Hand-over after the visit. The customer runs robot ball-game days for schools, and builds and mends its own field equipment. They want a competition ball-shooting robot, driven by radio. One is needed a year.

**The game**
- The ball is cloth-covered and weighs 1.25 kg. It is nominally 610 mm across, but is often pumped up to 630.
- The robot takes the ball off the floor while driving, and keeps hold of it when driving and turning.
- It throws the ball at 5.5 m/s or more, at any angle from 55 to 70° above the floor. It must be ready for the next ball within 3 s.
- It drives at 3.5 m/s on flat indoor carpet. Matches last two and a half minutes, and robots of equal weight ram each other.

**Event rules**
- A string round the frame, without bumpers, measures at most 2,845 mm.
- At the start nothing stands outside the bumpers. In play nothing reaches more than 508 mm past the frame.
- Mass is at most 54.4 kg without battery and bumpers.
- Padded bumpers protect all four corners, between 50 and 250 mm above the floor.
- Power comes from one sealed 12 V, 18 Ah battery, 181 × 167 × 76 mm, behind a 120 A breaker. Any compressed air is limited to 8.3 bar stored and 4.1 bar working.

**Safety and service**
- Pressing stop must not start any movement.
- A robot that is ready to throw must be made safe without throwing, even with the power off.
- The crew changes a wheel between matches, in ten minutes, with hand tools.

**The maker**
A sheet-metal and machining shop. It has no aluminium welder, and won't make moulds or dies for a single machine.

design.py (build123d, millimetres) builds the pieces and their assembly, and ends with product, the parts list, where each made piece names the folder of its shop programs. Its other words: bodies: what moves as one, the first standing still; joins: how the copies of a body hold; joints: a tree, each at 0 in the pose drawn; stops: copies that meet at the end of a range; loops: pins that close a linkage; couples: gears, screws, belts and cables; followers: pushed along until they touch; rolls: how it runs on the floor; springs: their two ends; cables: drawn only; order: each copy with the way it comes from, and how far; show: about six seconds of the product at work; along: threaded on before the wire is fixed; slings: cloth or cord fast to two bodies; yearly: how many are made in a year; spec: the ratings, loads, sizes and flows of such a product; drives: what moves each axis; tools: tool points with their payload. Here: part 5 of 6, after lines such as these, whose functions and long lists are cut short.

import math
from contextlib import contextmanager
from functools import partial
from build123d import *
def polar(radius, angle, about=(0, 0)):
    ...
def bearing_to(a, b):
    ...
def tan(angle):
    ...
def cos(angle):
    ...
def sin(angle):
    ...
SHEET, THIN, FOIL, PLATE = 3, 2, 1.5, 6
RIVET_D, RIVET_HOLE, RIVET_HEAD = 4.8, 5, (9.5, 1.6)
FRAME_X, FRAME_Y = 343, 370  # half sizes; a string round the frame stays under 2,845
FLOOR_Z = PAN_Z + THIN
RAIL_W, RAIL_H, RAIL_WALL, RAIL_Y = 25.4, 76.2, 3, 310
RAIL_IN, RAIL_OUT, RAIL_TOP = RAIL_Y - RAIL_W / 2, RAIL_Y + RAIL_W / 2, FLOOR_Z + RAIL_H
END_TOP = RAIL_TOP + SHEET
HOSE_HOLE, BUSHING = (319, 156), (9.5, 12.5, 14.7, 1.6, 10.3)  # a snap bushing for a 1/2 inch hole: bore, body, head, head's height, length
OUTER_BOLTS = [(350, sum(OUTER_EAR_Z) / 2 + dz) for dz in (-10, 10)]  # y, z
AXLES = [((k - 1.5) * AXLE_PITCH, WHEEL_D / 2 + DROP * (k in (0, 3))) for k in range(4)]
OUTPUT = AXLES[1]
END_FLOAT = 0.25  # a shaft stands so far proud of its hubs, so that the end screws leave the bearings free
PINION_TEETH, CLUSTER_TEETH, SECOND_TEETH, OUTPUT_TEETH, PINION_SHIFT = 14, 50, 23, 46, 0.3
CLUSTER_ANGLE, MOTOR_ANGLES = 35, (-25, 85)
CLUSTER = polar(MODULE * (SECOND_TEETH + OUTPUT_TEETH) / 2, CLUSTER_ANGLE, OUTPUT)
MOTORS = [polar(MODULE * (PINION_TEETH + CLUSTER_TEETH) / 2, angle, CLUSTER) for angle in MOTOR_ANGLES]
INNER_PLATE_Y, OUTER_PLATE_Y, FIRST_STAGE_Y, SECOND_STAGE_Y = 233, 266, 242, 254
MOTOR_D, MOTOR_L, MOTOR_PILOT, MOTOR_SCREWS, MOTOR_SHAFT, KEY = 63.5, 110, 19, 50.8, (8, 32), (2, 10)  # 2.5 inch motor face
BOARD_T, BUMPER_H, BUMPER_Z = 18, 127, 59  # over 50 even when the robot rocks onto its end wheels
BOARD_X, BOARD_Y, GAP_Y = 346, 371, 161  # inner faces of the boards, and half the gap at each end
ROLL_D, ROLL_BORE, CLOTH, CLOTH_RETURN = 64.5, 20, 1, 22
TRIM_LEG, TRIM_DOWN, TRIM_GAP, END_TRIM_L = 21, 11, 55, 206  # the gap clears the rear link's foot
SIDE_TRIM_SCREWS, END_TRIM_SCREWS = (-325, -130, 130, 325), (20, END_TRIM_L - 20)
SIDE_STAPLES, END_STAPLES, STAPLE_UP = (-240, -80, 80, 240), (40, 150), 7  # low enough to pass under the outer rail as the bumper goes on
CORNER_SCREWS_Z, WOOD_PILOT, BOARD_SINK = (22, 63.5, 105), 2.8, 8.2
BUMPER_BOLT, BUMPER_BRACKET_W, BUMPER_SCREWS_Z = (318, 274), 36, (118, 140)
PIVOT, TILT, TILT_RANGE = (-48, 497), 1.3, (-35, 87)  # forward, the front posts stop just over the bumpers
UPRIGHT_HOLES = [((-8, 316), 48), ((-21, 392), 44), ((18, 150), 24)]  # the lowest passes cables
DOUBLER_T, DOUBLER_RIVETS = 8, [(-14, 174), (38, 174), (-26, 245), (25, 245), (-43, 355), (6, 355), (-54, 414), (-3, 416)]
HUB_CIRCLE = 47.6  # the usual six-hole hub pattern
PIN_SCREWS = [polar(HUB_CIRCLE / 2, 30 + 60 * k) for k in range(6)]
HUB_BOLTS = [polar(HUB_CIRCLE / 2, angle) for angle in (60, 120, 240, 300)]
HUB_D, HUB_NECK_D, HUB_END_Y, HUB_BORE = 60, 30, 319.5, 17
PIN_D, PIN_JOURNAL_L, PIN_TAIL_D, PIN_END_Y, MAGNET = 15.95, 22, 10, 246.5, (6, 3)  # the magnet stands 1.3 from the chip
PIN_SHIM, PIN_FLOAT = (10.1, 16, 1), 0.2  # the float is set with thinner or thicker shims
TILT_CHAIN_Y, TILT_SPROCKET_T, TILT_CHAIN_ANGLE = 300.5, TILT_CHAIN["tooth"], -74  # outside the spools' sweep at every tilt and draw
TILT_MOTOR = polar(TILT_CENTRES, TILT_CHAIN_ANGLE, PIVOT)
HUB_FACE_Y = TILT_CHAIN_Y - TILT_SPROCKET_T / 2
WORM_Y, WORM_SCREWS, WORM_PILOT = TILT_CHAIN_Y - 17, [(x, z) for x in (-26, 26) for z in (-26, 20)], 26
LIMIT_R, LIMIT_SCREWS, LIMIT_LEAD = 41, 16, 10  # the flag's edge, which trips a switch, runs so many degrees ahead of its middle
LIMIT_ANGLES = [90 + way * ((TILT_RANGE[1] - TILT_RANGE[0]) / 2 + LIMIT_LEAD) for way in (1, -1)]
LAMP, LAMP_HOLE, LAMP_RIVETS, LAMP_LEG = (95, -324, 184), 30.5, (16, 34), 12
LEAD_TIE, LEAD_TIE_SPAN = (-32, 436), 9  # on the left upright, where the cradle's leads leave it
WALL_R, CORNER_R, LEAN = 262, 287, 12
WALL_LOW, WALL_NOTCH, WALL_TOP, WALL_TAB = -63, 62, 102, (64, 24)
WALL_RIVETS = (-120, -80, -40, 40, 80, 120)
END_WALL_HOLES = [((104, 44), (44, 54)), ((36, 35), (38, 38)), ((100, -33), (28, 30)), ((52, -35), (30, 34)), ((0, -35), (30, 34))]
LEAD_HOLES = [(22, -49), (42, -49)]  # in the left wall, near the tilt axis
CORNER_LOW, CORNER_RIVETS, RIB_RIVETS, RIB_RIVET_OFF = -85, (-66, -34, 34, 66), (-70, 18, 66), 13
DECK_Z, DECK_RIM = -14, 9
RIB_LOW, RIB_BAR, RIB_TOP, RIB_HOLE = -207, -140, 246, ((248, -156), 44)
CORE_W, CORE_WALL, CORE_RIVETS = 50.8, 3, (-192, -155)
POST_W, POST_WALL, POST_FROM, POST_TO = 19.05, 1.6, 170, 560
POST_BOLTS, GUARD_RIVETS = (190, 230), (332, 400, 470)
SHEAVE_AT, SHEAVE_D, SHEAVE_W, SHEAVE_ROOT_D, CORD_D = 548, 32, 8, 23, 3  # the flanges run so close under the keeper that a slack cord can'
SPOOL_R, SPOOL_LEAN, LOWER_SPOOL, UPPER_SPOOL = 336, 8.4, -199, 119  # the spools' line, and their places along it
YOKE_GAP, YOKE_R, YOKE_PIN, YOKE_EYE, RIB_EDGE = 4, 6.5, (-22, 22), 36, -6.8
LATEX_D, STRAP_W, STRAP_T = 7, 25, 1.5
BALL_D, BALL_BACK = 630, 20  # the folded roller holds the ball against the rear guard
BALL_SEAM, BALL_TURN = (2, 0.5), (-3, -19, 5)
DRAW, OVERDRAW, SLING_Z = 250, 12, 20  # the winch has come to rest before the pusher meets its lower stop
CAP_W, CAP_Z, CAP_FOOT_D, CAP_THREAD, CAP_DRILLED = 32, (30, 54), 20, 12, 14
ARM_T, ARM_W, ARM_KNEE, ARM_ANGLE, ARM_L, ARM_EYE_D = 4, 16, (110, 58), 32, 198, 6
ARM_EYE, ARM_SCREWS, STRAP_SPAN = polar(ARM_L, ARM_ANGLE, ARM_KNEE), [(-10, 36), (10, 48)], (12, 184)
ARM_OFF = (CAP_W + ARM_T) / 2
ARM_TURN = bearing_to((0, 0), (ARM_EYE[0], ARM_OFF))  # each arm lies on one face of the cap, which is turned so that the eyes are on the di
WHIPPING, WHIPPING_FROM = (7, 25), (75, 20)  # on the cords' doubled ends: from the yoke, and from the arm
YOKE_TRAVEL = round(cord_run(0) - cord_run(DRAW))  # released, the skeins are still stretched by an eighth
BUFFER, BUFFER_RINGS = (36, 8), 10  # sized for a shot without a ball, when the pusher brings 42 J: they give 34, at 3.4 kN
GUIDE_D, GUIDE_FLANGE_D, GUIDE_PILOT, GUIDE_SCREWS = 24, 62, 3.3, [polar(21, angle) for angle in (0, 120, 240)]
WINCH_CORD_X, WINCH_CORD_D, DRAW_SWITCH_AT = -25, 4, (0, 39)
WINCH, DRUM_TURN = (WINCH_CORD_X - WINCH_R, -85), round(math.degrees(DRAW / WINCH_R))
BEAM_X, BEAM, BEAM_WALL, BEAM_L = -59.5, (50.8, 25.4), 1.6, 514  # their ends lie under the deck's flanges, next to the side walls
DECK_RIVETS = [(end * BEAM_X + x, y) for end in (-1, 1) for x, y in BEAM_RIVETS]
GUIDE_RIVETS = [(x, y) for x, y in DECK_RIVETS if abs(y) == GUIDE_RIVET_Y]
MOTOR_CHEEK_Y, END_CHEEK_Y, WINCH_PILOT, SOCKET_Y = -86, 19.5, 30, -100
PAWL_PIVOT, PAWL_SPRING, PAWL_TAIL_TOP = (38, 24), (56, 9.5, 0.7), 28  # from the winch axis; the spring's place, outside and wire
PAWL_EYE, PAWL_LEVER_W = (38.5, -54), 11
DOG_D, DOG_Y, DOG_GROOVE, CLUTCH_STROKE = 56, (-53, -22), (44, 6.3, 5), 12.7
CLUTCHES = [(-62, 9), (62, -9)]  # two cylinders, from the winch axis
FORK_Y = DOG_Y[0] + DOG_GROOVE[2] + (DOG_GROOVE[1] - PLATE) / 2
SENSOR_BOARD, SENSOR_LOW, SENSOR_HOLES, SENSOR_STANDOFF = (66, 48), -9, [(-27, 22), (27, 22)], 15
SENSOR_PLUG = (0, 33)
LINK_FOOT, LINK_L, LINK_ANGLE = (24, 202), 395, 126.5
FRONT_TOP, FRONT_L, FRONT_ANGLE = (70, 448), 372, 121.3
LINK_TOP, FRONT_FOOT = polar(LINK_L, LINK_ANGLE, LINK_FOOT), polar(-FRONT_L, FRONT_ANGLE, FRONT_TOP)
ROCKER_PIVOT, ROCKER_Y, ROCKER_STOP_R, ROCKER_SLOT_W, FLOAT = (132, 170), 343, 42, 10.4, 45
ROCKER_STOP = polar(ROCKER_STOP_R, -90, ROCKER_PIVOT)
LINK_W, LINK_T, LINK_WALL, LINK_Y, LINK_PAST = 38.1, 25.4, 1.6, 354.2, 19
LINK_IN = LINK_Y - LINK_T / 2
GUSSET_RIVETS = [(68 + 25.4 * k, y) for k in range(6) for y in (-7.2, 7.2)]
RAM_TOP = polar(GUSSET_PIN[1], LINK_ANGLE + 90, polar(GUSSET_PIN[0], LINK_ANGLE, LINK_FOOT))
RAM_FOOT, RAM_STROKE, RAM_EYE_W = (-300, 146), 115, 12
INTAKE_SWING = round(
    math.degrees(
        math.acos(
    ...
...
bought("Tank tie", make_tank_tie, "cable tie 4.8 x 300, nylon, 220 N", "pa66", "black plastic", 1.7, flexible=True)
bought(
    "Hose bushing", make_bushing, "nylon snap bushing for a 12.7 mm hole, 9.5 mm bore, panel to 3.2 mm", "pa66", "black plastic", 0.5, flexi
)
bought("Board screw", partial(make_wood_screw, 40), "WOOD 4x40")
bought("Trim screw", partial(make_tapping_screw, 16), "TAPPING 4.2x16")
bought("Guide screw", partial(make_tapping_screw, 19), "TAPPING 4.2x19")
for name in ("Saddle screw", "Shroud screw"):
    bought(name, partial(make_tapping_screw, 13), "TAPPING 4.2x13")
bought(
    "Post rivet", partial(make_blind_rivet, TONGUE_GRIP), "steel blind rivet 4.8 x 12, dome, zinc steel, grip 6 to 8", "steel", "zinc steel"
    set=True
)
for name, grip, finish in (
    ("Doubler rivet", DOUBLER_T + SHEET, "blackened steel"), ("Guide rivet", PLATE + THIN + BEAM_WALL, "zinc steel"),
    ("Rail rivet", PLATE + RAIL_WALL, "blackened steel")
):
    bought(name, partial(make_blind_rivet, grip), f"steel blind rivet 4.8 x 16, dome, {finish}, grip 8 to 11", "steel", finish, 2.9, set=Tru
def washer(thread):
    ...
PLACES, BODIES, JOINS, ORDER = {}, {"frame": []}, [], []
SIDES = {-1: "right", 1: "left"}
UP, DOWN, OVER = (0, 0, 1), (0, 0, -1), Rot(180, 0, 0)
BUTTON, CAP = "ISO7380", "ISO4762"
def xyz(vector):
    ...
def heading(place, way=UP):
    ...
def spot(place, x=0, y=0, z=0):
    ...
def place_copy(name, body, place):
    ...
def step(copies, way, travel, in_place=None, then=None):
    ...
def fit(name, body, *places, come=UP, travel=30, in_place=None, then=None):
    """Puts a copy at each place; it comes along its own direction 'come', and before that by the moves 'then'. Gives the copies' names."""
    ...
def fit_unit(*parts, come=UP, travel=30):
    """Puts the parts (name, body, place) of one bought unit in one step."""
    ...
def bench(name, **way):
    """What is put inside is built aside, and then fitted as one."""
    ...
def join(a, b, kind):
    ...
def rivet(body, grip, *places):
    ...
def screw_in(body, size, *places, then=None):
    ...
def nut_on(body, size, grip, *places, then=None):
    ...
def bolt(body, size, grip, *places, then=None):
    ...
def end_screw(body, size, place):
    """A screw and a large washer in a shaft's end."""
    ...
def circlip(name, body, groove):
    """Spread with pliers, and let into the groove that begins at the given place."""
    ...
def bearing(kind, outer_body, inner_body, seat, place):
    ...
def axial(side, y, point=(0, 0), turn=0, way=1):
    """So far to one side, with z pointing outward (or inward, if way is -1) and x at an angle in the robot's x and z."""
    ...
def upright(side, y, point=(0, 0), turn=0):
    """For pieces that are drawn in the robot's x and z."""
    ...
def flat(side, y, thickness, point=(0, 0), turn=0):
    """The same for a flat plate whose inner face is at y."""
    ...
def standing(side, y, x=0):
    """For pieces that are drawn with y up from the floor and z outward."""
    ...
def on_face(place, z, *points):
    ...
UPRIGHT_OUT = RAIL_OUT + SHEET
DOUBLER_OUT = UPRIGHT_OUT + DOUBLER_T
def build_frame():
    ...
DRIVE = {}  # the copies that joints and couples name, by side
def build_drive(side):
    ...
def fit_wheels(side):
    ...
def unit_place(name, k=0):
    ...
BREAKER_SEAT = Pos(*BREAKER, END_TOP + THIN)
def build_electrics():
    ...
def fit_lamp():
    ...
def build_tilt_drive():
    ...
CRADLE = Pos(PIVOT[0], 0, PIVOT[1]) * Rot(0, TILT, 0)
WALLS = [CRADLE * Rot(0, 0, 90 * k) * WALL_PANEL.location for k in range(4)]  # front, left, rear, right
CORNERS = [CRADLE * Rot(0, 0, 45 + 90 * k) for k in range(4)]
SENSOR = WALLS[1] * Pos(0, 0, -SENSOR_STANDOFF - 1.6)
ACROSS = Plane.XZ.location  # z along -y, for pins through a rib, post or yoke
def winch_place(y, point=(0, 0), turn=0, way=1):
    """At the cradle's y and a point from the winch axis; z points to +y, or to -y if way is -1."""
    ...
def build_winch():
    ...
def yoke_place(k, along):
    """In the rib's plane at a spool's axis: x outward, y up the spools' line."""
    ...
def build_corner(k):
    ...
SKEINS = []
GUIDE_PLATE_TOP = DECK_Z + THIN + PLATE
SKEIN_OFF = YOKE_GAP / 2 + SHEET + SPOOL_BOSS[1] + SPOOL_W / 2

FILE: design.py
def build_cradle():
    fit("Deck", "cradle", CRADLE)
    fit("Winch beam", "cradle", *[CRADLE * Pos(end * BEAM_X, 0, DECK_Z - BEAM[1] / 2) for end in (1, -1)], come=DOWN)
    rivet("cradle", THIN + BEAM_WALL, *on_face(CRADLE, DECK_Z + THIN, *[point for point in DECK_RIVETS if point not in GUIDE_RIVETS]))
    fit("Guide plate", "cradle", CRADLE * Pos(0, 0, DECK_Z + THIN))
    fit("Guide rivet", "cradle", *on_face(CRADLE, GUIDE_PLATE_TOP, *GUIDE_RIVETS), travel=16)
    switch = CRADLE * Pos(*DRAW_SWITCH_AT, GUIDE_PLATE_TOP)
    fit("Draw switch", "cradle", switch, travel=40)
    fit("Switch nut", "cradle", switch, switch * Pos(0, 0, -PLATE - THIN) * OVER)
    fit("Stem guide", "cradle", CRADLE, come=DOWN, travel=60)
    fit("Guide screw", "cradle", *on_face(CRADLE, GUIDE_PLATE_TOP, *GUIDE_SCREWS), travel=21)
    build_winch()
    for k, wall_place in enumerate(WALLS):
        fit("Side wall" if k % 2 else "End wall", "cradle", wall_place)
        rivet("cradle", SHEET + THIN, *on_face(wall_place, SHEET, *[(x, 0) for x in WALL_RIVETS + (0,) * (k % 2 == 0)]))
    for side, wall_place in zip(SIDES, (WALLS[3], WALLS[1])):
        hub = fit("Tilt hub", "cradle", wall_place * Pos(0, 0, SHEET))
        join(fit("Tilt bush", "cradle", CRADLE * axial(side, HUB_END_Y), travel=16), hub, "press")
        name, thickness = ("Tilt sprocket", TILT_SPROCKET_T) if side < 0 else ("Limit flag", SHEET)
        fit(name, "cradle", CRADLE * flat(side, HUB_FACE_Y, thickness), come=(0, 0, -side), travel=34)
        for point in HUB_BOLTS:
            head, size = CRADLE * axial(side, HUB_FACE_Y + thickness, point), (CAP, 5, 55 if side < 0 else 50)
            bolt("cradle", size, HUB_FACE_Y + thickness - WALL_R + SHEET, head, then=[(0, 0, 120)] * (point[1] > 0))
    fit("Board standoff", "cradle", *[place * OVER for place in on_face(WALLS[1], 0, *SENSOR_HOLES)])
    screw_in("cradle", (CAP, 3, 8), *on_face(WALLS[1], SHEET, *SENSOR_HOLES))
    for point in LEAD_HOLES:
        join(fit("Hose bushing", "cradle", CRADLE * axial(1, WALL_R, point), travel=12), "Side wall-1", "snap")
    for k in range(4):
        build_corner(k)
    fit("Core tube", "cradle", CORNERS[0] * Pos(0, 0, RIB_LOW), come=DOWN, travel=70)
    rivet(
        "cradle", SHEET + CORE_WALL,
        *[corner * Plane((CORE_W / 2 + SHEET, RIB_RIVET_OFF, z), z_dir=(1, 0, 0)).location for corner in CORNERS for z in CORE_RIVETS]
    )

    fit("Pusher stem", "pusher", CRADLE, travel=360)
    for up in reversed(range(0, BUFFER_RINGS * BUFFER[1], BUFFER[1])):
        join(fit("Stem buffer", "pusher", CRADLE * Pos(0, 0, STEM_LOW + up), come=DOWN, travel=up + BUFFER[1] + 2), "Pusher stem-1", "press")
    fit("Buffer disc", "pusher", CRADLE * Pos(0, 0, STEM_LOW) * OVER, travel=8)
    screw_in("pusher", (BUTTON, 8, 20), CRADLE * Pos(0, 0, STEM_LOW - PLATE) * OVER)
    fit("Draw plate", "pusher", CRADLE * Pos(0, 0, STEM_TOP))
    with bench("sling", **{"from": heading(CRADLE), "travel": 30}):
        fit("Pusher cap", "pusher", CORNERS[0] * Rot(0, 0, -ARM_TURN))
        for corner in CORNERS:
            place = corner * Rot(0, 0, -ARM_TURN) * Pos(0, CAP_W / 2 + ARM_T) * ACROSS
            arm = fit("Sling arm", "pusher", place, come=DOWN, travel=6)
            screw_in("pusher", (BUTTON, 5, 14), *[head * OVER for head in on_face(place, 0, *ARM_SCREWS)])
            edge = place * Pos(*ARM_KNEE, ARM_T) * Rot(0, 0, ARM_ANGLE) * Pos(0, ARM_W / 2)
            join(fit("Sling strap", "pusher", edge, come=(0, 1, 0), travel=ARM_W + 2), arm, "glue")
    screw_in("pusher", (BUTTON, 8, 55), CRADLE * Pos(0, 0, CAP_Z[1]))

    rear = CRADLE * Rot(0, 0, 180)
    fit("Guard", "cradle", rear * GUARD_FRAME)
    for side in SIDES:
        rivet("cradle", FOIL + POST_WALL, *on_face(rear * post_face(side).location, FOIL, *[(0, y) for y in GUARD_RIVETS]))


def hang_cradle():
    with bench("cradle", **{"from": UP, "travel": 400}):
        build_cradle()
    for side in SIDES:
        place = axial(side, UPRIGHT_OUT, PIVOT, way=-1)
        with bench(f"{SIDES[side]} pivot pin", **{"from": [0, side, 0], "travel": PIN_L + 2}):
            pin = fit("Pivot pin", "frame", place)
            if side > 0:
                join(fit("Sensor magnet", "frame", place * Pos(0, 0, PIN_L - MAGNET[1]), travel=5), pin, "glue")
        heads = [axial(side, UPRIGHT_OUT + SHEET, (PIVOT[0] + x, PIVOT[1] + z)) for x, z in PIN_SCREWS]
        screw_in("frame", (BUTTON, 5, 14), *heads)
        from_below = [(0, 0, -70), (0, -side * 12, 0), (-400, 0, 0)]
        for head, (x, z) in zip(heads, PIN_SCREWS):
            nut_on("frame", (BUTTON, 5, 14), 2 * SHEET, head, then=[(0, 0, 90)] if z > 1 - HUB_CIRCLE / 2 else from_below)
        fit("Pivot shim", "frame", place * Pos(0, 0, PIN_GROOVE - PIN_SHIM[2]), travel=PIN_L - PIN_GROOVE + PIN_SHIM[2] + 2, then=[(0, 0, 70)])
        circlip("Pivot circlip", "frame", place * Pos(0, 0, PIN_GROOVE) * Rot(0, 0, 90))
    fit("Sensor board", "cradle", SENSOR, come=DOWN, travel=10, then=[(0, 0, 130)])
    screw_in("cradle", (CAP, 3, 8), *[place * OVER for place in on_face(SENSOR, 0, *SENSOR_HOLES)])
    fit("Limit switch", "frame", *[axial(1, RAIL_OUT, polar(LIMIT_R, angle, PIVOT), angle, -1) for angle in LIMIT_ANGLES], come=(1, 0, 0))
    screw_in("frame", (BUTTON, 4, 10), *[axial(1, UPRIGHT_OUT, point) for point in limit_screws()])
    join(fit("Lead tie", "frame", Pos(LEAD_TIE[0], UPRIGHT_OUT, LEAD_TIE[1]) * Rot(0, 0, 180), in_place="tied"), "Upright left-1", "tie")


def sling_cord(k):
    """Three places on a cord's way over its sheave, with y along it; and its ends at yoke and arm, with z toward the sheave."""
    tip = CORNERS[k] * POST_AXIS * Pos(0, 0, SHEAVE_AT) * ACROSS
    over = [tip * Rot(0, 0, angle) * Pos((SHEAVE_ROOT_D + CORD_D) / 2 + 0.1, 0) for angle in (2, 90, 174)]
    ends = [(yoke_place(k, UPPER_SPOOL) * Pos(0, YOKE_EYE + YOKE_R)).position, (CORNERS[k] * Pos(math.hypot(ARM_EYE[0], ARM_OFF), 0, ARM_EYE[1])).position]
    return over, [Plane(end, z_dir=point.position - end).location for end, point in zip(ends, over[::2])]


def string_sling():
    fit("Tilt chain", "frame", upright(-1, TILT_CHAIN_Y, PIVOT, TILT_CHAIN_ANGLE), in_place="opened")
    for k in range(4):
        for body, end, gap in zip((f"yoke {k + 1}", "pusher"), sling_cord(k)[1], WHIPPING_FROM):
            fit("Cord whipping", body, end * Pos(0, 0, gap), in_place="threaded")
        for way in (1, -1):
            skein = fit("Latex skein", "cradle", yoke_place(k, LOWER_SPOOL) * Pos(0, 0, way * SKEIN_OFF) * Rot(0, 0, 90), in_place="wound")
            SKEINS.append(
                {
                    "copy": skein, "from": ["cradle", spot(yoke_place(k, LOWER_SPOOL), z=way * SKEIN_OFF)],
                    "to": [f"yoke {k + 1}", spot(yoke_place(k, UPPER_SPOOL), z=way * SKEIN_OFF)]
                }
            )


# ---------------------------------------------------------------- assembly of the intake

def on_beam(facet, along, y):
    """On the outside of the hood: x along the facet, z outward."""
    angle, (x, z) = bearing_to(HOOD[facet], HOOD[facet + 1]), on_hood(facet, along)
    return Plane((x, y, z), x_dir=(cos(angle), 0, sin(angle)), z_dir=(sin(angle), 0, -cos(angle))).location


def fit_roller_wheel(side, y):
    fit_unit(*[(part, "roller", axial(side, y, ROLLER)) for part in ("Roller core", "Roller tyre")], travel=ROLLER_END_Y - y + 2)


def fit_collar(side, y):
    place = axial(side, y, ROLLER)
    join(fit("Shaft collar", "roller", place, travel=ROLLER_END_Y - y + 2), "Roller shaft-1", "clamp")
    screw_in("roller", (CAP, 3, 10), place * Pos(*COLLAR_SCREW, COLLAR[1] / 2) * Rot(-90, 0, 0))


def build_roller():
    """Without its end wheels, which follow the belts."""
    fit("Roller shaft", "roller", axial(1, 0, ROLLER))
    for side in SIDES:
        fit_collar(side, ROLLER_Y[0] - COLLAR[1])
        fit_roller_wheel(side, ROLLER_Y[0])
        fit_collar(side, ROLLER_Y[0] + ROLLER_W)
        fit_collar(side, PULLEY_Y - PULLEY_HUB[1] - COLLAR[1])
        fit("Roller pulley", "roller", axial(side, PULLEY_Y, ROLLER), travel=ROLLER_END_Y - PULLEY_Y + PULLEY_HUB[1] + 2)

def build_roller_motor(side):
    rotor, place = f"{SIDES[side]} roller motor", axial(side, MOTOR_PLATE_Y, ROLLER_MOTOR, BELT_ANGLE + 180)
    fit("Motor plate", "head", flat(side, MOTOR_PLATE_Y, SHEET, ROLLER_MOTOR))
    fit("Motor standoff", "head", *[axial(side, MOTOR_PLATE_Y + SHEET, point) for point in STANDOFFS])
    screw_in("head", (CAP, 4, 12), *[axial(side, MOTOR_PLATE_Y, point, way=-1) for point in STANDOFFS])
    fit_unit(("Roller gearmotor", "head", place), ("Roller gearmotor output", rotor, place), come=DOWN)
    screw_in("head", (BUTTON, 4, 10), *on_face(place, SHEET, *SMALL_MOTOR_HOLES))
    pulley = place * Pos(0, 0, PULLEY_Y - MOTOR_PLATE_Y)
    fit("Motor pulley", rotor, pulley, travel=16)
    fit("Set screw M4x8", rotor, pulley * Pos(SHAFT_FLAT + 8, 0, PULLEY_W / 2) * Rot(0, 90, 0), travel=14)


def fit_side_plate(side):
    outer = SIDE_PLATE_Y + PLATE
    with bench(f"{SIDES[side]} side plate", **{"from": [0, side, 0], "travel": 14}):
        plate = fit("Side plate", "head", flat(side, SIDE_PLATE_Y, PLATE, ROLLER))
        housing = fit("Bearing housing", "head", axial(side, SIDE_PLATE_Y, ROLLER), travel=8)
        join(housing, plate, "glue")  # epoxy; a press fit would craze the plate
        bearing("Hex", "head", "roller", housing, axial(side, outer + HOUSING_FLANGE, ROLLER))
    for point, way in zip(BEAM_END_BOLTS, ((0, 0, -120), (-120, 0, 0), (-70, 0, -12))):
        bolt("head", (BUTTON, 4, 16), PLATE + THIN, axial(side, outer, point), then=[way])
    screw_in("head", (BUTTON, 4, 16), *[axial(side, outer, point) for point in STANDOFFS])
    return plate


TIE_FLOOR = TIE_DOWN - math.sqrt(RIVET_HOLE**2 - TIE_W**2) / 2


def build_head():
    beam = fit("Roller beam", "head", Pos(ROLLER_MOTOR[0], 0, ROLLER_MOTOR[1]))
    fit("Stow fork", "head", *[on_beam(2, 0, side * FORK_AT_Y) for side in SIDES])
    rivet("head", FOIL + THIN, *[on_beam(2, along, side * FORK_AT_Y) * Pos(0, 0, FOIL) for side in SIDES for along in FORK_RIVETS])
    with bench("front guard", **{"from": heading(on_beam(2, 0, 0)), "travel": 30}):
        fit("Front guard", "head", FRONT_GUARD)
        for side, hand in SIDES.items():
            fit(f"Stow fin {hand}", "head", fin_place(side), travel=6)
            rivet("head", 2 * FOIL, *[head * OVER for head in on_face(fin_place(side), -FOIL, *fin_rivets(side))])
    rivet("head", 2 * FOIL, *[axial(side, BLADE_Y + FOIL, on_hood(2, along, -above)) for side in SIDES for along, above in BLADE_RIVETS])
    for side in SIDES:
        with bench(f"{SIDES[side]} roller motor", path=[[0, -side * 20, 0], [-20, 0, -70]]):
            build_roller_motor(side)
    with bench("roller", **{"from": DOWN, "travel": 100}):
        build_roller()
    plates = {}
    for side in SIDES:
        # The belt is hooked over the motor's pulley and slid on to the roller's, with the motor set in on its slots.
        fit("Roller belt", "head", upright(side, PULLEY_Y + PULLEY_W / 2, ROLLER, BELT_ANGLE), in_place="wound")
        fit_roller_wheel(side, ROLLER_Y[1])
        fit("Roller spacer", "roller", axial(side, ROLLER_Y[1] + ROLLER_W, ROLLER), travel=16)
        plates[side] = fit_side_plate(side)
        end_screw("roller", ("ISO4017", 6, 16), axial(side, ROLLER_END_Y + END_FLOAT, ROLLER))
    for along in TIES_ALONG:
        x, z = on_top_edge(along, -TIE_FLOOR)
        place = Plane((x, -SIDE_PLATE_Y - PLATE / 2, z), x_dir=(0, 1, 0), z_dir=(cos(TOP_EDGE_ANGLE), 0, sin(TOP_EDGE_ANGLE))).location
        join(fit("Cable tie", "head", place, in_place="tied"), plates[-1], "tie")
    for y in BEAM_TIES_Y:
        join(fit("Cable tie", "head", on_beam(1, BEAM_MIDDLE, y) * Pos(0, 0, -THIN) * Rot(90, 0, 0), in_place="tied"), beam, "tie")


BEAM_MIDDLE = math.dist(HOOD[1], HOOD[2]) / 2
RAM_ANGLE, ASSIST_ANGLE = bearing_to(RAM_TOP, RAM_FOOT), bearing_to(LINK_TOP, ANCHOR)
INTAKE = {}


def link_place(side):
    return upright(side, LINK_Y, LINK_FOOT, LINK_ANGLE)


def build_rear_link(side):
    body, place = f"{SIDES[side]} rear link", link_place(side)
    link = fit("Rear link", body, place)
    join(fit("Link bush", body, place * Pos(0, 0, -12.5)), link, "press")
    fit("Gusset", body, place * Pos(0, 0, LINK_T / 2))
    fit("Gusset", body, place * Pos(0, 0, -LINK_T / 2 - THIN), come=DOWN)
    for turn in (Pos(), OVER):
        rivet(body, THIN + LINK_WALL, *on_face(place * turn, LINK_T / 2 + THIN, *GUSSET_RIVETS))
    with bench(f"{SIDES[side]} cylinder", **{"from": heading(ram_place(side), (1, 0, 0)), "travel": 40}):
        ram = fit_unit(("Intake cylinder", f"{SIDES[side]} cylinder", ram_place(side)), ("Intake rod", f"{SIDES[side]} rod", ram_place(side)))
        fit("Clevis spacer", body, *[axial(side, LINK_Y + way * LINK_T / 2, RAM_TOP, way=-way) for way in (-1, 1)], come=DOWN, travel=8)
    bolt(body, (BUTTON, 6, 40), LINK_T + 2 * THIN, axial(side, LINK_IN - THIN, RAM_TOP, way=-1))
    return ram


def ram_place(side):
    return upright(side, LINK_Y, RAM_TOP, RAM_ANGLE)


def bolt_to_bracket(side, point, y, length):
    """Clamps to its bracket on the frame the sleeve of a rocker or rod eye whose inner face is at y."""
    end = y + PLATE + SLEEVE_PLAY / 2
    fit(washer(6), "frame", axial(side, end, point), travel=4)
    bolt("frame", (BUTTON, 6, length), end + LARGE_WASHERS[6][2] - RAIL_OUT + SHEET, axial(side, end + LARGE_WASHERS[6][2], point))


REED = ram_place(-1) * Pos(sum(RAM_PISTON) / 2 + RAM_STROKE, 0)  # over the piston when the intake is out
ROCKER_STOPS = []


def build_intake():
    outer, play = SIDE_PLATE_Y + PLATE, SLEEVE_PLAY / 2
    with bench("head", **{"from": [1, 0, 0], "travel": 120}):
        build_head()
    for side, hand in SIDES.items():
        link, front = f"{hand} rear link", f"{hand} front link"
        fit("Link foot sleeve", "frame", axial(side, DOUBLER_OUT, LINK_FOOT))
        with bench(f"{hand} assist", **{"from": [0, side, 0], "travel": 12}):
            fit("Link top sleeve", link, axial(side, LINK_IN, LINK_TOP, way=-1))
            strap = fit("Assist strap", link, axial(side, ASSIST_Y + STRAP_T, LINK_TOP, ASSIST_ANGLE, -1), travel=10)
        fit("Bracket sleeve", "frame", axial(side, RAIL_OUT + PLATE, RAM_FOOT))
        with bench(link, **{"from": [0, side, 0], "travel": 45}):
            INTAKE[side] = {"ram": build_rear_link(side), "strap": strap}
        bolt_to_bracket(side, RAM_FOOT, FRONT_Y, 50)
        end = LINK_IN + LINK_T + play
        fit(washer(8), "frame", axial(side, end, LINK_FOOT), travel=4)
        head, size = axial(side, end + LARGE_WASHERS[8][2], LINK_FOOT), (BUTTON, 8, 60)
        screw_in("frame", size, head)
        nut_on("frame", size, end + LARGE_WASHERS[8][2] - RAIL_OUT, head, then=[(0, -side * 14, 0)])
        head, size = axial(side, LINK_IN + LINK_T, LINK_TOP), (BUTTON, 6, 45)
        fit("Link spacer", link, link_place(side) * Pos(LINK_L, 0, -LINK_SPACER_L / 2), come=(1, 0, 0))
        screw_in(link, size, head)
        fit(washer(6), link, axial(side, SIDE_PLATE_Y - play, LINK_TOP, way=-1), travel=14)
        nut_on(link, size, LINK_IN + LINK_T - SIDE_PLATE_Y + play + LARGE_WASHERS[6][2], head)
        loop = fit("Latex loop", "frame", upright(side, LOOP_Y, polar(LOOP_START, ASSIST_ANGLE, LINK_TOP), ASSIST_ANGLE), in_place="tied")
        join(strap, loop, "tie")

        head, size, end = axial(side, SIDE_PLATE_Y, FRONT_TOP, way=-1), (BUTTON, 6, 35), FRONT_Y + PLATE + play
        screw_in("head", size, head)
        fit("Front top sleeve", "head", axial(side, outer, FRONT_TOP))
        pins = fit("Rocker sleeve", "frame", *[axial(side, RAIL_OUT + DOUBLER_T, point) for point in (ROCKER_PIVOT, ROCKER_STOP)], travel=50)
        rocker = fit("Rocker", f"{hand} rocker", flat(side, ROCKER_Y, PLATE, ROCKER_PIVOT), come=(0, 0, -side), travel=8)
        for point in (ROCKER_PIVOT, ROCKER_STOP):
            bolt_to_bracket(side, point, ROCKER_Y, 40)
        ROCKER_STOPS.append([rocker, pins[1]])
        fit("Front foot sleeve", f"{hand} rocker", axial(side, ROCKER_Y + PLATE, FRONT_FOOT), travel=4)
        fit("Front link", front, flat(side, FRONT_Y, PLATE, FRONT_FOOT, FRONT_ANGLE), come=(0, 0, -side), travel=20)
        end_screw(f"{hand} rocker", (BUTTON, 6, 16), axial(side, end, FRONT_FOOT))
        fit(washer(6), "head", axial(side, end, FRONT_TOP), travel=14)
        nut_on("head", size, end + LARGE_WASHERS[6][2] - SIDE_PLATE_Y, head)
    join(fit("Reed switch", "right cylinder", REED, come=(0, -1, 0)), INTAKE[-1]["ram"][0], "snap")


# ---------------------------------------------------------------- assembly of the bumpers

def build_bumper(side):
    middle = BUMPER_Z + BUMPER_H / 2
    long = Plane((0, side * BOARD_Y, middle), x_dir=(-side, 0, 0), z_dir=(0, side, 0)).location
    ends = {end: Plane((end * BOARD_X, side * GAP_Y, middle), x_dir=(0, side, 0), z_dir=(end, 0, 0)).location for end in (-1, 1)}
    fit("Side board", "frame", long * Pos(0, -BUMPER_H / 2))
    for end, place in ends.items():
        fit(f"End board {SIDES[-end * side]}", "frame", place * (Pos() if end == side else OVER) * Pos(0, -BUMPER_H / 2), come=(-1, 0, 0))
    fit(
        "Board screw", "frame",
        *on_face(long, BOARD_T, *[(end * (BOARD_X + BOARD_T / 2), y - BUMPER_H / 2) for end in ends for y in CORNER_SCREWS_Z]), travel=42
    )
    for y in (-ROLL_D / 2, ROLL_D / 2):
        fit("Side roll", "frame", long * Pos(0, y))
        fit("End roll", "frame", *[place * Pos(0, y) for place in ends.values()])
    fit("Side cover", "frame", long, in_place="wound")
    fit("End cover", "frame", *ends.values(), in_place="wound")
    edge = BUMPER_H / 2 - TRIM_DOWN
    for place, up, name, middle, screws, staples in (
        (long, 1, "Side trim", 0, SIDE_TRIM_SCREWS, SIDE_STAPLES),
        *[(place, end * side, "End trim", END_TRIM_L / 2, END_TRIM_SCREWS, END_STAPLES) for end, place in ends.items()]
    ):
        back = place * Pos(0, 0, -CLOTH) * OVER
        fit("Staple", "frame", *on_face(back, 0, *[(x, up * (BUMPER_H / 2 - STAPLE_UP)) for x in staples]), travel=9)
        fit(name, "frame", place * Plane((middle, up * (BUMPER_H / 2 + 2 * CLOTH), 0), x_dir=(-up, 0, 0), z_dir=(0, up, 0)).location)
        fit("Trim screw", "frame", *on_face(back, FOIL, *[(x, -up * edge) for x in screws]), travel=17)
    fit("Bumper bracket", "frame", *bumper_feet(side), come=(-1, 0, 0))
    fit(
        "Trim screw", "frame",
        *[Plane((end * (BOARD_X - SHEET), side * BUMPER_BOLT[1], z), z_dir=(-end, 0, 0)).location for end in ends for z in BUMPER_SCREWS_Z], travel=17
    )


def bumper_feet(side):
    return [Pos(end * BUMPER_BOLT[0], side * BUMPER_BOLT[1], END_TOP) * Rot(0, 0, 90 - 90 * end) for end in (-1, 1)]


def hang_bumper(side):
    fit("Outer rail", "frame", standing(side, FRAME_Y - SHEET))
    bolt(
        "frame", (BUTTON, 4, 12), 2 * SHEET,
        *[Plane((end * FRAME_X, side * y, z), z_dir=(end, 0, 0)).location for end in (-1, 1) for y, z in OUTER_BOLTS]
    )
    with bench(f"{SIDES[side]} bumper", path=[[0, 0, 2.5], [0, side * 240, 0]]):
        build_bumper(side)
    for foot in bumper_feet(side):
        screw_in("frame", (CAP, 6, 16), foot * Pos(0, 0, SHEET), then=[(0, 0, 110)])
        nut_on("frame", (CAP, 6, 16), 2 * SHEET, foot * Pos(0, 0, SHEET), then=[heading(foot, (-30, 0, 0)), (0, 0, 140)])


BALL = CRADLE * Pos(-BALL_BACK, 0, ball_height())

build_frame()
for side in SIDES:
    build_drive(side)
build_electrics()
build_tilt_drive()
for side in SIDES:
    fit_wheels(side)
fit_lamp()
hang_cradle()
build_intake()
string_sling()
for side in SIDES:
    hang_bumper(side)
step([place_copy("Ball", "ball", BALL * Rot(*BALL_TURN))], heading(BALL), 600)


# ---------------------------------------------------------------- cables, hoses and cords
# Supply rails
#   12 V, 120 A: battery, plug, main breaker (its button is the stop), distribution board; 13 mm2 wire.
#   12 V, 40 A a branch: eight motor controllers, 3.3 mm2 wire; they drive four drive motors, the tilt motor,
#      the winch motor and two roller motors. Each takes a PWM lead from the digital breakout, and stops without it.
#   12 V, 20 A a branch: digital breakout (lamp, two limit switches, draw, reed and pressure switches, 5 V encoders); relay and compressor.
#      The cradle tilts only while the reed switch reports the intake out.
#   24 V, 1.5 A, regulated on the distribution board: robot controller, and through it the three valve coils and the 5 V tilt sensor.
#   5 V, 5 A, from the radio converter: radio bridge. A lost link or a disable command cuts every output.
#   Air: compressor with its relief valve, manifold and tanks at 6.8 bar; regulator, valves and four cylinders at 4.1 bar. When power goes,
#      the intake's valve shuts both its outlets, and springs hold the clutch in. Where two hoses leave one valve port there is a tee

CABLES = []
RED, DARK, GREY, GREEN, CORD = "#e0401c plastic", "black rubber", "grey plastic", "#4fae32 plastic", "#5c6152 fabric"


def cable(d, finish, *legs, shift=(0, 0, 0)):
    """Straight runs between the corners of each leg (body, point, point, ...), with bends of 3.2 diameters."""
    corners = [(leg[0], Vector(point)) for leg in legs for point in leg[1:]]
    runs = [b[1] - a[1] for a, b in zip(corners, corners[1:])]
    ways = [run.normalized() for run in runs]
    wanted = [0, *[3.2 * d * tan(a.get_angle(b) / 2) for a, b in zip(ways, ways[1:])], 0]
    room = [run.length / max(a + b + 1, run.length) for run, a, b in zip(runs, wanted, wanted[1:])]
    through = []
    for k, (body, corner) in enumerate(corners):
        reach = wanted[k] * min(room[max(k - 1, 0):k + 1])
        for way, sign in [(ways[k - 1], -1)] * (k > 0) + [(ways[min(k, len(ways) - 1)], 1)] * (k < len(ways) and (k == 0 or reach > 0.5)):
            through.append([body, xyz(corner + way * (sign * reach - way.dot(Vector(shift))) + Vector(shift)), xyz(way)])
    CABLES.append({"d": d, "finish": finish, "through": through})


def pair(d, *legs):
    for finish, way in ((RED, 1), (DARK, -1)):
        cable(d, finish, *legs, shift=[way * 0.37 * d] * 3)


def terminal(name, x, y, z, k=0):
    return spot(unit_place(name, k), x, y, z)


def rise(start, height, *via):
    """Up from a terminal, and on at that height."""
    return [start, *[(x, y, height) for x, y, *_ in (start, *via)]]


def hop(start, end, height, *via):
    return ("frame", *rise(start, height, *via, end), end)


def carried(body, place, *points):
    return (body, *[spot(place, *point) for point in points])


def motor_output(k):
    return terminal("Motor controller", 0, -19, 18, k)


PORTS = iter([terminal("Digital breakout", 24, 7 * k - 56, 20) for k in range(17)])
AISLE = (-140, 96)  # where the signal leads leave the breakout's corner
MAIN_D, MOTOR_WIRE, TWIN_D, SIGNAL_D, HOSE_D, PILOT_D = 7, 3, 5, 2.5, 6, 4
CROSSING, OVER_GEARBOX, OVERHEAD = 92, 140, 160  # across the middle, under the sweep of the pusher's stem; out to the uprights; at the rear
LANE_X, LANE_Y, REAR_LANE_X = 4, 104, -278  # past the drive motors' sides and ends; behind the stem's sweep


def wire_supply():
    height, low = PLUG[2] + PLUG_SIZE[2] / 2, 128
    inner, outer = PLUG[1] + PLUG_SIZE[1] / 2, PLUG[1] - PLUG_SIZE[1] / 2
    studs = [terminal("Distribution board", STUDS[0], way * STUDS[1], 30) for way in (-1, 1)]
    breaker = [spot(BREAKER_SEAT, 0, way * BREAKER_STUDS, BREAKER_SIZE[2] + 10) for way in (-1, 1)]

    def to_breaker(stud, x, z):
        return [(x, 3 - LANE_Y, z), (x, 3 - LANE_Y, OVERHEAD), (*stud[:2], OVERHEAD), stud]

    for finish, post, x, z, rest in (
        (RED, BATTERY_POSTS[1], PLUG[0] - 9, CROSSING + 10, to_breaker(breaker[0], REAR_LANE_X + 14, CROSSING + 10)),
        (DARK, BATTERY_POSTS[0], PLUG[0] + 9, CROSSING, [(90, 3 - LANE_Y, CROSSING), *rise((90, studs[1][1]), CROSSING, studs[1])[1:], studs[1]])
    ):
        start = (BATTERY_X + post[0], post[1], FLOOR_Z + BATTERY[2] + 6)
        cable(MAIN_D, finish, ("frame", *rise(start, low, (x, inner + 35)), (x, inner + 35, height), (x, inner, height)))
        cable(MAIN_D, finish, ("frame", (x, outer, height), (x, outer - 30, height), (x, outer - 30, z), (x, 3 - LANE_Y, z), *rest))
    cable(MAIN_D, RED, ("frame", *rise(studs[0], CROSSING, (studs[0][0], 3 - LANE_Y)), *to_breaker(breaker[1], REAR_LANE_X, CROSSING)))
    for k in range(8):
        pair(
            MOTOR_WIRE,
            hop(terminal("Distribution board", BRANCHES_X[k % 4], BRANCH_Y * (k // 4 * 2 - 1), 24), terminal("Motor controller", 0, 19, 18, k), 62)
        )
        cable(SIGNAL_D, GREY, hop(next(PORTS), terminal("Motor controller", -26, 19, 18, k), 72 + 2 * k, AISLE))
    taps = [terminal("Distribution board", -88, y, 22) for y in AUXILIARIES_Y]
    cable(TWIN_D, DARK, hop(taps[0], terminal("Robot controller", 20, -70, 88), 126, (taps[0][0], -60)))
    cable(TWIN_D, DARK, hop(taps[1], terminal("Radio converter", -12, 0, 22), CROSSING - 10, (60, -80)))
    cable(TWIN_D, DARK, hop(taps[2], terminal("Digital breakout", 0, -62, 20), 66))
    cable(TWIN_D, DARK, hop(taps[3], terminal("Compressor relay", 20, 0, 26), 72, (-190, 110)))
    cable(TWIN_D, DARK, hop(terminal("Compressor relay", -20, 0, 26), terminal("Compressor", 0, -50, 62), 142))
    cable(TWIN_D, DARK, hop(terminal("Radio converter", 12, 0, 22), terminal("Radio bridge", 10, 40, 28), 75))
    cable(TWIN_D, "blue plastic", hop(terminal("Radio bridge", 50, 40, 28), terminal("Robot controller", 20, -35, 88), 134))
    cable(TWIN_D, GREY, hop(terminal("Robot controller", 20, 26, 88), terminal("Valve island", 0, 22, 42), 126, (-229, -90)))
    cable(TWIN_D, GREY, hop(terminal("Robot controller", 20, 74, 88), terminal("Digital breakout", -26, 0, 20), 130))
    cable(SIGNAL_D, GREY, hop(next(PORTS), terminal("Compressor relay", 0, 0, 26), 84))
    cable(SIGNAL_D, GREY, hop(next(PORTS), terminal("Storage manifold", 0, -12, 62), 100))


def up_left_upright(start, across, y, *via):
    """Out over the gearbox, and up the channel of the left upright to its tie."""
    x, drop = LANE_X + across, y - RAIL_OUT + 5
    climb = [(x, LANE_Y + drop, OVER_GEARBOX - drop), (x, y, OVER_GEARBOX - drop), (LEAD_TIE[0] + across, y, LEAD_TIE[1] - 8)]
    return [*rise(start, CROSSING - 3 - drop, *via, (x, LANE_Y + drop)), *climb]


def through_right_upright(start, x, z, *via):
    """Out over the gearbox, behind the tilt chain, and through the lowest hole of the right upright."""
    hole, lane, height = UPRIGHT_HOLES[2][0], LANE_X + x, OVER_GEARBOX + z
    out = [(lane, -LANE_Y, height), (lane, -TILT_CHAIN_Y + 4, height), (hole[0] - 3 + x, 4 - RAIL_OUT, hole[1] + z)]
    return [*rise(start, CROSSING - 8 + z, *via, (lane, -LANE_Y)), *out]


def wire_base():
    for side in SIDES:
        for k, (point, angle) in enumerate(zip(MOTORS, MOTOR_ANGLES)):
            start, lead = motor_output(2 * side + 5 - k), spot(axial(side, INNER_PLATE_Y, point, angle), MOTOR_LEAD, 0, -MOTOR_L - 2)
            pair(MOTOR_WIRE, ("frame", *rise(start, lead[2], (lead[0], start[1])), lead))
        back = (OUTPUT[0] - 8, side * (INNER_PLATE_Y - ENCODER_H), OUTPUT[1])
        turn = (back[0], back[1] - side * 18)
        cable(SIGNAL_D, GREY, ("frame", *rise(next(PORTS), 90, *[AISLE, (-115, -110)] * (side < 0), turn), (*turn, back[2]), back))
    start, lead = motor_output(1), spot(upright(-1, WORM_Y, TILT_MOTOR), *WORM_LEAD)
    pair(MOTOR_WIRE, ("frame", *rise(start, lead[2] + 4, (lead[0] + 18, start[1]), (lead[0] + 18, lead[1])), lead))
    for angle, way in zip(LIMIT_ANGLES, (-1, 1)):
        y = RAIL_OUT - 8
        below = [polar(LIMIT_R - 4, -90 + way * 40, PIVOT), polar(LIMIT_R + 18, angle - way * 15, PIVOT)]
        exits = [polar(LIMIT_R + LIMIT_SIZE[0] / 2 + out, angle, PIVOT) for out in (14, 0)]
        cable(SIGNAL_D, GREY, ("frame", *up_left_upright(next(PORTS), way * 11, y, AISLE), *[(x, y, z) for x, z in below + exits]))
    lead, y = through_right_upright(next(PORTS), 2, -7, AISLE, (AISLE[0], -80)), -DOUBLER_OUT - 7
    cable(
        SIGNAL_D, DARK,
        ("frame", *lead, (lead[-1][0], y, lead[-1][2]), (LAMP[0] - 22, y, 130), (*LAMP[:2], 130), (*LAMP[:2], LAMP[2] - LAMP_BACK))
    )
    port = next(PORTS)
    cable(
        SIGNAL_D, GREY, ("frame", *rise(port, CROSSING - 4, AISLE, (-150, -110)), (-150, -200, 126), (-165, -280, 126), (-105, -315, 126), (-130, -336, 126)),
        carried("right cylinder", REED, (32, 40, -22), (32, -13.5, -22), (32, -13.5, 0), (11, -13.5, 0))
    )


def to_cradle(start, bushing, place, *via):
    """From the tie a loop hangs beside the cradle's wall, 190 long for a span of 45 to 90, and rises to a bushing near the tilt axis.
    Three lines lie side by side in each of the two bushings."""
    across, y = 4.4 * (place - 1), RAIL_OUT - 2.4 - 4.6 * bushing
    (x, z), loop_y = polar(2.5, 120 * place, LEAD_HOLES[bushing]), WALL_R + 20 + 5 * bushing
    top, low, rear = LEAD_TIE[1] + 18 - 5 * bushing, 385 - across, LEAD_TIE[0] - 26 + across
    base = ("frame", *up_left_upright(start, across, y, *via), (LEAD_TIE[0] + across, y, top), (rear, loop_y + 8, top), (rear, loop_y + 4, low))
    return (*base, (PIVOT[0] + x, loop_y, low)), carried("cradle", CRADLE, (x, loop_y, z), (x, WALL_R - 30, z))


def wire_cradle():
    lead, under = (WINCH[0] + MOTOR_LEAD, MOTOR_CHEEK_Y - PLANETARY_L - MOTOR_L - 2, WINCH[1]), -58
    for finish, place, x in ((RED, 0, 2), (DARK, 1, -2)):
        start = Vector(motor_output(5)) + Vector(x, 0, 0)
        run = (85 + x, 150, under), (85 + x, -190, under), (10 + x, -272, lead[2] + x), (lead[0], -272, lead[2] + x), (*lead[:2], lead[2] + x)
        cable(MOTOR_WIRE, finish, *to_cradle(start, 1, place), carried("cradle", CRADLE, *run))
    switch = (*DRAW_SWITCH_AT, GUIDE_PLATE_TOP - DRAW_SWITCH[1])
    cable(SIGNAL_D, GREY, *to_cradle(next(PORTS), 0, 2, AISLE), carried("cradle", CRADLE, (0, 120, under), (*switch[:2], under), switch))
    board = [spot(CRADLE.inverse() * SENSOR, *SENSOR_PLUG, -out) for out in (45, 0)]
    base, loop = to_cradle((-185, LANE_Y - 8, 126), 1, 2)
    module = ("frame", *rise(terminal("Robot controller", 20, 50, 88), 126))
    cable(PILOT_D, GREY, module, base, loop, carried("cradle", CRADLE, (*board[0][:2], under + 6), *board))
    for k, ((x, z), way) in enumerate(zip(CLUTCHES, (-1, 1))):
        port = (WINCH[0] + x + way * (CLUTCH_BODY[0] / 2 + 10), MOTOR_CHEEK_Y + CLUTCH_PORT, WINCH[1] + z)
        out = port[0] + way * 20
        run = carried("cradle", CRADLE, (out, 100, under - 6), (out, *port[1:]), port)
        valve = terminal("Valve island", VALVE_PORTS_X[2], -12, 42)
        cable(PILOT_D, GREEN, *to_cradle(valve, 0, 1 - k, (-145 + 5 * k, -200), (-120 + 5 * k, -110), (-120 + 5 * k, LANE_Y - 5 * k)), run)


def wire_roller():
    """The wires lie loose in the right rear link. As the intake goes out, the bight at its foot gives the 25 that the head's pivot takes."""
    link, y, lane, top = link_place(-1), -SIDE_PLATE_Y - PLATE / 2, -12.7, 3.4
    edge = [on_top_edge(0.04, top), on_top_edge(0.995, top), polar(top + 2, 140, SIDE_PLATE[-3]), polar(top + 3, 95, SIDE_PLATE[-4])]
    ridge, beam = on_hood(1, BEAM_MIDDLE, -top - 1), ROLLER_MOTOR
    for side, k in ((-1, 0), (1, 4)):
        lead = through_right_upright(motor_output(k), 0, 2 + 2 * side, (-185, -80))
        base = ("frame", *lead, (lead[-1][0], -LINK_Y, lead[-1][2]))
        tube = carried("right rear link", link, (-LINK_PAST - 42, lane, 0), (LINK_L + LINK_PAST + 20, lane, 0))
        head = [(u, y, v) for u, v in edge] + [
            (ridge[0], y + 14, ridge[1]), (ridge[0], side * HOOD_LEAD_Y, ridge[1]), (beam[0], side * HOOD_LEAD_Y, beam[1])
        ]
        end = (beam[0], side * (MOTOR_PLATE_Y - sum(SMALL_MOTOR[1:]) - 4), beam[1])
        for finish, way in ((RED, 1), (DARK, -1)):
            across = polar(1.6 * way, TOP_EDGE_ANGLE + 90)
            cable(MOTOR_WIRE, finish, base, tube, ("head", *head, end), shift=(across[0], 1.6 * side, across[1]))


def pipe_air():
    inlet, outlet = [terminal("Storage manifold", 23, y, 15) for y in (-34, 34)]
    (y1, z1), (y2, z2), rear, front = *TANKS, TANK_X - TANK_L / 2, TANK_X + TANK_L / 2
    across = rise(terminal("Compressor", 0, 49, 110), OVERHEAD + 8, (REAR_LANE_X, -60), (REAR_LANE_X, 60), (inlet[0] + 20, inlet[1]))
    cable(HOSE_D, GREEN, ("frame", *across, (inlet[0] + 20, *inlet[1:]), inlet))
    along = rise((outlet[0] + 20, *outlet[1:]), z1, (-130, LANE_Y - 14), (rear - 24, LANE_Y - 14), (rear - 24, y1))
    cable(HOSE_D, GREEN, ("frame", outlet, *along, (rear, y1, z1)))
    cable(HOSE_D, GREEN, ("frame", (front, y1, z1), (HOSE_HOLE[0] + 4, y1, z1), (*HOSE_HOLE, 150), (*HOSE_HOLE, z2), (front, y2, z2)))
    inlet, outlet = [terminal("Regulator", way * 28, 0, 28) for way in (1, -1)]
    back = rise((rear - 24, y2, z2), CROSSING + 8, (rear - 24, -70), (inlet[0] + 24, -90), (inlet[0] + 24, inlet[1]))
    cable(HOSE_D, GREEN, ("frame", (rear, y2, z2), *back, (inlet[0] + 24, *inlet[1:]), inlet))
    valve = terminal("Valve island", 0, 5, 42)
    cable(HOSE_D, GREEN, ("frame", outlet, *rise((outlet[0] - 20, *outlet[1:]), 105, valve), valve))
    # From the valve on, the intake's hoses lie free, each in a bight over the side rail that gives what its cylinder's 116 of travel needs.
    bights = [[(-50, 312, 112), (-5, LINK_Y, 120)], [(-105, 312, 120), (-115, LINK_Y, 120)]]
    for side, hand in SIDES.items():
        for k, (along, bight) in enumerate(zip(RAM_PORTS, bights)):
            start = terminal("Valve island", VALVE_PORTS_X[k], -12, 42)
            base = ("frame", *rise(start, bight[0][2], (start[0] + 6, side * 278)), *[(x, side * y, z) for x, y, z in bight])
            cable(
                HOSE_D if k == 0 else PILOT_D, GREEN, base,
                carried(f"{hand} cylinder", ram_place(side), (along, RAM_ELBOW + 20, 0), (along, RAM_ELBOW, 0))
            )


def rig_sling():
    for k in range(4):
        over, (yoke, arm) = sling_cord(k)
        through = [["cradle", spot(place), heading(place, (0, 1, 0))] for place in over]
        ends = [f"yoke {k + 1}", spot(yoke), heading(yoke)], ["pusher", spot(arm, z=ARM_W / 2), heading(arm, DOWN)]
        CABLES.append({"d": CORD_D, "finish": CORD, "through": [ends[0], *through, ends[1]]})
    down = heading(CRADLE, DOWN)
    CABLES.append(
        {
            "d": WINCH_CORD_D, "finish": CORD,
            "through": [[body, spot(CRADLE, WINCH_CORD_X, 0, z), down] for body, z in (("pusher", SLING_Z), ("cradle", DECK_Z), ("drum", WINCH[1]))]
        }
    )
    # The pawl's lanyard is looped through a window of the front wall, where a hand reaches it away from spools and stem
    (y, z), eye = END_WALL_HOLES[3][0], (WINCH[0] + PAWL_EYE[0] + PAWL_LEVER_W / 2, PAWL_PLANE_Y, WINCH[1] + PAWL_EYE[1])
    loop = [(WALL_R + out, -y, height) for out, height in ((-24, z - 12), (10, z - 12), (10, WALL_LOW - 8), (-14, WALL_LOW - 8), (-34, z - 19))]
    cable(CORD_D, DARK, carried("pawl", CRADLE, eye), carried("cradle", CRADLE, *loop))


for lay in (wire_supply, wire_base, wire_cradle, wire_roller, pipe_air, rig_sling):
    lay()

# ---------------------------------------------------------------- axes
# Gears, chains, belts and links are open: it runs in a fenced field, and is handled only with
# the sling released, the air vented, the intake's valve bled and the main breaker off. A cocked sling is let down without a shot, with or without power:
# the lanyard lifts the pawl, and the dog stays in, so the winch's motor and gearing brake the drum.

def hinge(name, on, point, y=0, moves=None, **words):
    """A hinge across the robot, at a point in x and z."""
    return {"name": name, "type": "hinge", "on": on, "moves": moves or name, "at": xyz((point[0], y, point[1])), "axis": [0, 1, 0], **words}


def slide(name, on, moves, place, way, travel, back=0, **words):
    return {"name": name, "type": "slide", "on": on, "moves": moves, "at": spot(place), "axis": heading(place, way), "range": [-back, travel], **words}


def pin(a, b, point, y):
    return {"between": [a, b], "at": xyz((point[0], y, point[1])), "axis": [0, 1, 0]}


def side_view(place):
    return place.position.X, place.position.Z


JOINTS, COUPLES, LOOPS, DRIVES = [], [], [], []
GEAR_RATIO = CLUSTER_TEETH / PINION_TEETH * OUTPUT_TEETH / SECOND_TEETH
for side, hand in SIDES.items():
    named, axles = DRIVE[side], [f"{hand} wheel 1", f"{hand} drive", f"{hand} wheel 3", f"{hand} wheel 4"]
    JOINTS += [hinge(axles[k], "frame", AXLES[k], side * RAIL_Y, f"{hand} wheel {k + 1}") for k in (1, 0, 2, 3)]
    JOINTS += [hinge(f"{hand} cluster", "frame", CLUSTER, side * SECOND_STAGE_Y)]
    COUPLES += [
        {"follows": axles[a], "drive": axles[b], "between": [named["sprockets"][a], named["sprockets"][b]], "belt": chain}
        for (a, b), chain in zip(((0, 1), (2, 1), (3, 2)), named["chains"])
    ]
    COUPLES += [
        {
            "follows": f"{hand} cluster", "drive": axles[1], "ratio": -OUTPUT_TEETH / SECOND_TEETH,
            "between": [named["second pinion"], named["output gear"]]
        }
    ]
    for k, (_, _, pinion) in enumerate(named["motors"]):
        JOINTS += [hinge(f"{hand} rotor {k + 1}", "frame", MOTORS[k], side * INNER_PLATE_Y)]
        COUPLES += [
            {
                "follows": f"{hand} rotor {k + 1}", "drive": f"{hand} cluster", "ratio": -CLUSTER_TEETH / PINION_TEETH,
                "between": [pinion, named["cluster gear"]]
            }
        ]
    DRIVES += [{"joint": axles[1], "by": list(named["motors"][0][:2]), "rated": 9.4, "peak": 31, "speed": round(5310 * 6 / GEAR_RATIO)}]  # two motors, 40 A each

INTAKE_OUT, HEAD_DOWN = {"intake": INTAKE_SWING}, {"float": 0}  # without a ball the head's weight keeps the rockers on their stops
JOINTS += [
    hinge("tilt", "frame", PIVOT, moves="cradle", range=[TILT_RANGE[0] - TILT, TILT_RANGE[1] - TILT], after=INTAKE_OUT | HEAD_DOWN),
    hinge("tilt pinion", "frame", TILT_MOTOR, -WORM_Y),
    hinge("winch", "cradle", side_view(winch_place(0)), MOTOR_CHEEK_Y, "winch shaft", after={"clutch": CLUTCH_STROKE}),
    hinge("drum", "cradle", side_view(winch_place(0))),
    hinge("pawl", "cradle", side_view(winch_place(0, PAWL_PIVOT)), PAWL_PLANE_Y, range=[-14, 1]),
    slide("clutch", "cradle", "fork", winch_place(MOTOR_CHEEK_Y, CLUTCHES[0]), DOWN, CLUTCH_STROKE),
    slide("dog", "winch shaft", "dog", winch_place(DOG_Y[0]), DOWN, CLUTCH_STROKE),
    slide("draw", "cradle", "pusher", CRADLE, UP, DRAW, OVERDRAW, after={"clutch": CLUTCH_STROKE}, holds_by=["Dog-1", "Drum-1"]),  # and on through the shaft to the pawl
    slide("ball", "pusher", "ball", BALL, UP, 600, loose=True),
    hinge("intake", "frame", LINK_FOOT, -LINK_Y, "right rear link", range=[0, INTAKE_SWING], after=HEAD_DOWN),
    hinge("head", "right rear link", LINK_TOP, -SIDE_PLATE_Y),
    hinge("left rear link", "frame", LINK_FOOT, LINK_Y),
    hinge("roller", "head", ROLLER),
    hinge("float", "frame", ROCKER_PIVOT, -ROCKER_Y, "right rocker", axis=[0, -1, 0], range=[0, FLOAT], after=INTAKE_OUT, holds_by="load"),
    hinge("left rocker", "frame", ROCKER_PIVOT, ROCKER_Y),
]
COUPLES += [
    {"follows": "tilt pinion", "drive": "tilt", "between": ["Tilt pinion-1", "Tilt sprocket-1"], "belt": "Tilt chain-1"},
    {"follows": "drum", "drive": "draw", "ratio": -DRUM_TURN / DRAW, "cable": True},
]
LOOPS += [pin("dog", "fork", side_view(winch_place(0)), FORK_Y + PLATE / 2), pin("head", "left rear link", LINK_TOP, SIDE_PLATE_Y)]
for k in range(4):
    sheave = CORNERS[k] * POST_AXIS * Pos(0, 0, SHEAVE_AT)
    yoke = yoke_place(k, UPPER_SPOOL) * Pos(*YOKE_PIN)
    JOINTS += [slide(f"yoke {k + 1}", "cradle", f"yoke {k + 1}", yoke, (0, -1, 0), YOKE_TRAVEL, OVERDRAW)]
    JOINTS += [
        {
            "name": f"sheave {k + 1}", "type": "hinge", "on": "cradle", "moves": f"sheave {k + 1}", "at": spot(sheave),
            "axis": heading(sheave, (0, 1, 0))
        }
    ]
    # The ratio is the mean over the draw: it falls as the cords spread
    COUPLES += [{"follows": f"yoke {k + 1}", "drive": "draw", "ratio": YOKE_TRAVEL / DRAW, "cable": True}]
for k, (side, hand) in enumerate(SIDES.items()):
    JOINTS += [
        hinge(f"{hand} front link", f"{hand} rocker", FRONT_FOOT, side * LINK_Y),
        hinge(f"{hand} rod", "frame", RAM_FOOT, side * LINK_Y),
        slide(f"{hand} cylinder", f"{hand} rod", f"{hand} cylinder", ram_place(side) * Pos(RAM_PISTON[1], 0), (-1, 0, 0), RAM_STROKE),
        hinge(f"{hand} roller motor", "head", ROLLER_MOTOR, side * MOTOR_PLATE_Y),
    ]
    LOOPS += [pin("head", f"{hand} front link", FRONT_TOP, side * LINK_Y), pin(f"{hand} cylinder", f"{hand} rear link", RAM_TOP, side * LINK_Y)]
    COUPLES += [
        {
            "follows": f"{hand} roller motor", "drive": "roller", "between": [f"Motor pulley-{k + 1}", f"Roller pulley-{k + 1}"],
            "belt": f"Roller belt-{k + 1}"
        }
    ]
DRIVES += [
    {"joint": "tilt", "by": ["Tilt gearmotor-1", "Tilt gearmotor output-1"], "rated": 49, "peak": 98, "speed": 90, "brake": True},
    {"joint": "winch", "by": ["Winch gearmotor-1", "Winch gearmotor output-1"], "rated": 14, "peak": 46, "speed": 1320},  # 16 at the very end of a 0.6 s pull
    {"joint": "clutch", "by": ["Clutch cylinder-1", "Clutch rod-1"], "rated": 880, "peak": 880, "speed": 150},  # both cylinders; the loaded dog needs 265 greased, 530 dry
    {"joint": "intake", "by": INTAKE[-1]["ram"], "rated": 19, "peak": 19, "speed": 70},  # both cylinders pulling, at their shortest lever
    {"joint": "roller", "by": ["Roller gearmotor-1", "Roller gearmotor output-1"], "rated": 3.4, "peak": 14, "speed": 6950},  # both motors
]


def copies(name):
    shape = MAKERS[name]()
    return [place * shape for place in PLACES[name]]


if __name__ == "__main__":
    assembly = Compound(children=[
        *copies("Floor pan"),  # Floor pan
        *copies("End member"),  # End member
        *copies("Outer rail"),  # Outer rail
        *copies("Upright right"),  # Upright right
        *copies("Upright left"),  # Upright left
        *copies("Front bracket right"),  # Front bracket right
        *copies("Front bracket left"),  # Front bracket left
        *copies("Rear bracket right"),  # Rear bracket right
        *copies("Rear bracket left"),  # Rear bracket left
        *copies("Tilt motor bracket"),  # Tilt motor bracket
        *copies("Lamp bracket"),  # Lamp bracket
        *copies("Plug bracket"),  # Plug bracket
        *copies("Side trim"),  # Side trim
        *copies("End trim"),  # End trim
        *copies("Bumper bracket"),  # Bumper bracket
        *copies("End wall"),  # End wall
        *copies("Side wall"),  # Side wall
        *copies("Corner plate"),  # Corner plate
        *copies("Deck"),  # Deck
        *copies("Rib"),  # Rib
        *copies("Post shim"),  # Post shim
        *copies("Rail strut"),  # Rail strut
        *copies("Breaker plate"),  # Breaker plate
        *copies("Battery stop"),  # Battery stop
        *copies("Cord keeper"),  # Cord keeper
        *copies("Stow fin left"),  # Stow fin left
        *copies("Stow fin right"),  # Stow fin right
        *copies("Yoke cheek"),  # Yoke cheek
        *copies("Yoke shoe"),  # Yoke shoe
        *copies("Winch bracket"),  # Winch bracket
        *copies("Guide plate"),  # Guide plate
        *copies("Buffer disc"),  # Buffer disc
        *copies("Draw plate"),  # Draw plate
        *copies("Gusset"),  # Gusset
        *copies("Stow fork"),  # Stow fork
        *copies("Motor plate"),  # Motor plate
        *copies("Post packer"),  # Post packer
        *copies("Side rail right"),  # Side rail right
        *copies("Side rail left"),  # Side rail left
        *copies("Upright doubler"),  # Upright doubler
        *copies("Core tube"),  # Core tube
        *copies("Post"),  # Post
        *copies("Drive wheel"),  # Drive wheel
        *copies("Gearbox plate"),  # Gearbox plate
        *copies("Rail spacer"),  # Rail spacer
        *copies("Tilt spacer"),  # Tilt spacer
        *copies("Plate spacer"),  # Plate spacer
        *copies("Sheave"),  # Sheave
        *copies("Spool"),  # Spool
        *copies("Tilt hub"),  # Tilt hub
        *copies("Winch beam"),  # Winch beam
        *copies("Pusher stem"),  # Pusher stem
        *copies("Rear link"),  # Rear link
        *copies("Bearing housing"),  # Bearing housing
        *copies("Roller spacer"),  # Roller spacer
        *copies("Link top sleeve"),  # Link top sleeve
        *copies("Front top sleeve"),  # Front top sleeve
        *copies("Bracket sleeve"),  # Bracket sleeve
        *copies("Clevis spacer"),  # Clevis spacer
        *copies("Link spacer"),  # Link spacer
        *copies("Loop anchor"),  # Loop anchor
        *copies("Rail post"),  # Rail post
        *copies("Front foot sleeve"),  # Front foot sleeve
        *copies("Ratchet spacer"),  # Ratchet spacer
        *copies("Pusher cap"),  # Pusher cap
        *copies("Axle"),  # Axle
        *copies("Output axle"),  # Output axle
        *copies("Cluster shaft"),  # Cluster shaft
        *copies("Cluster gear"),  # Cluster gear
        *copies("Output gear"),  # Output gear
        *copies("Roller shaft"),  # Roller shaft
        *copies("Drum"),  # Drum
        *copies("Motor pinion"),  # Motor pinion
        *copies("Second pinion"),  # Second pinion
        *copies("Winch shaft"),  # Winch shaft
        *copies("Dog"),  # Dog
        *copies("Pawl sleeve"),  # Pawl sleeve
        *copies("Link foot sleeve"),  # Link foot sleeve
        *copies("Sheave sleeve"),  # Sheave sleeve
        *copies("Yoke sleeve"),  # Yoke sleeve
        *copies("Dog hub"),  # Dog hub
        *copies("Rocker sleeve"),  # Rocker sleeve
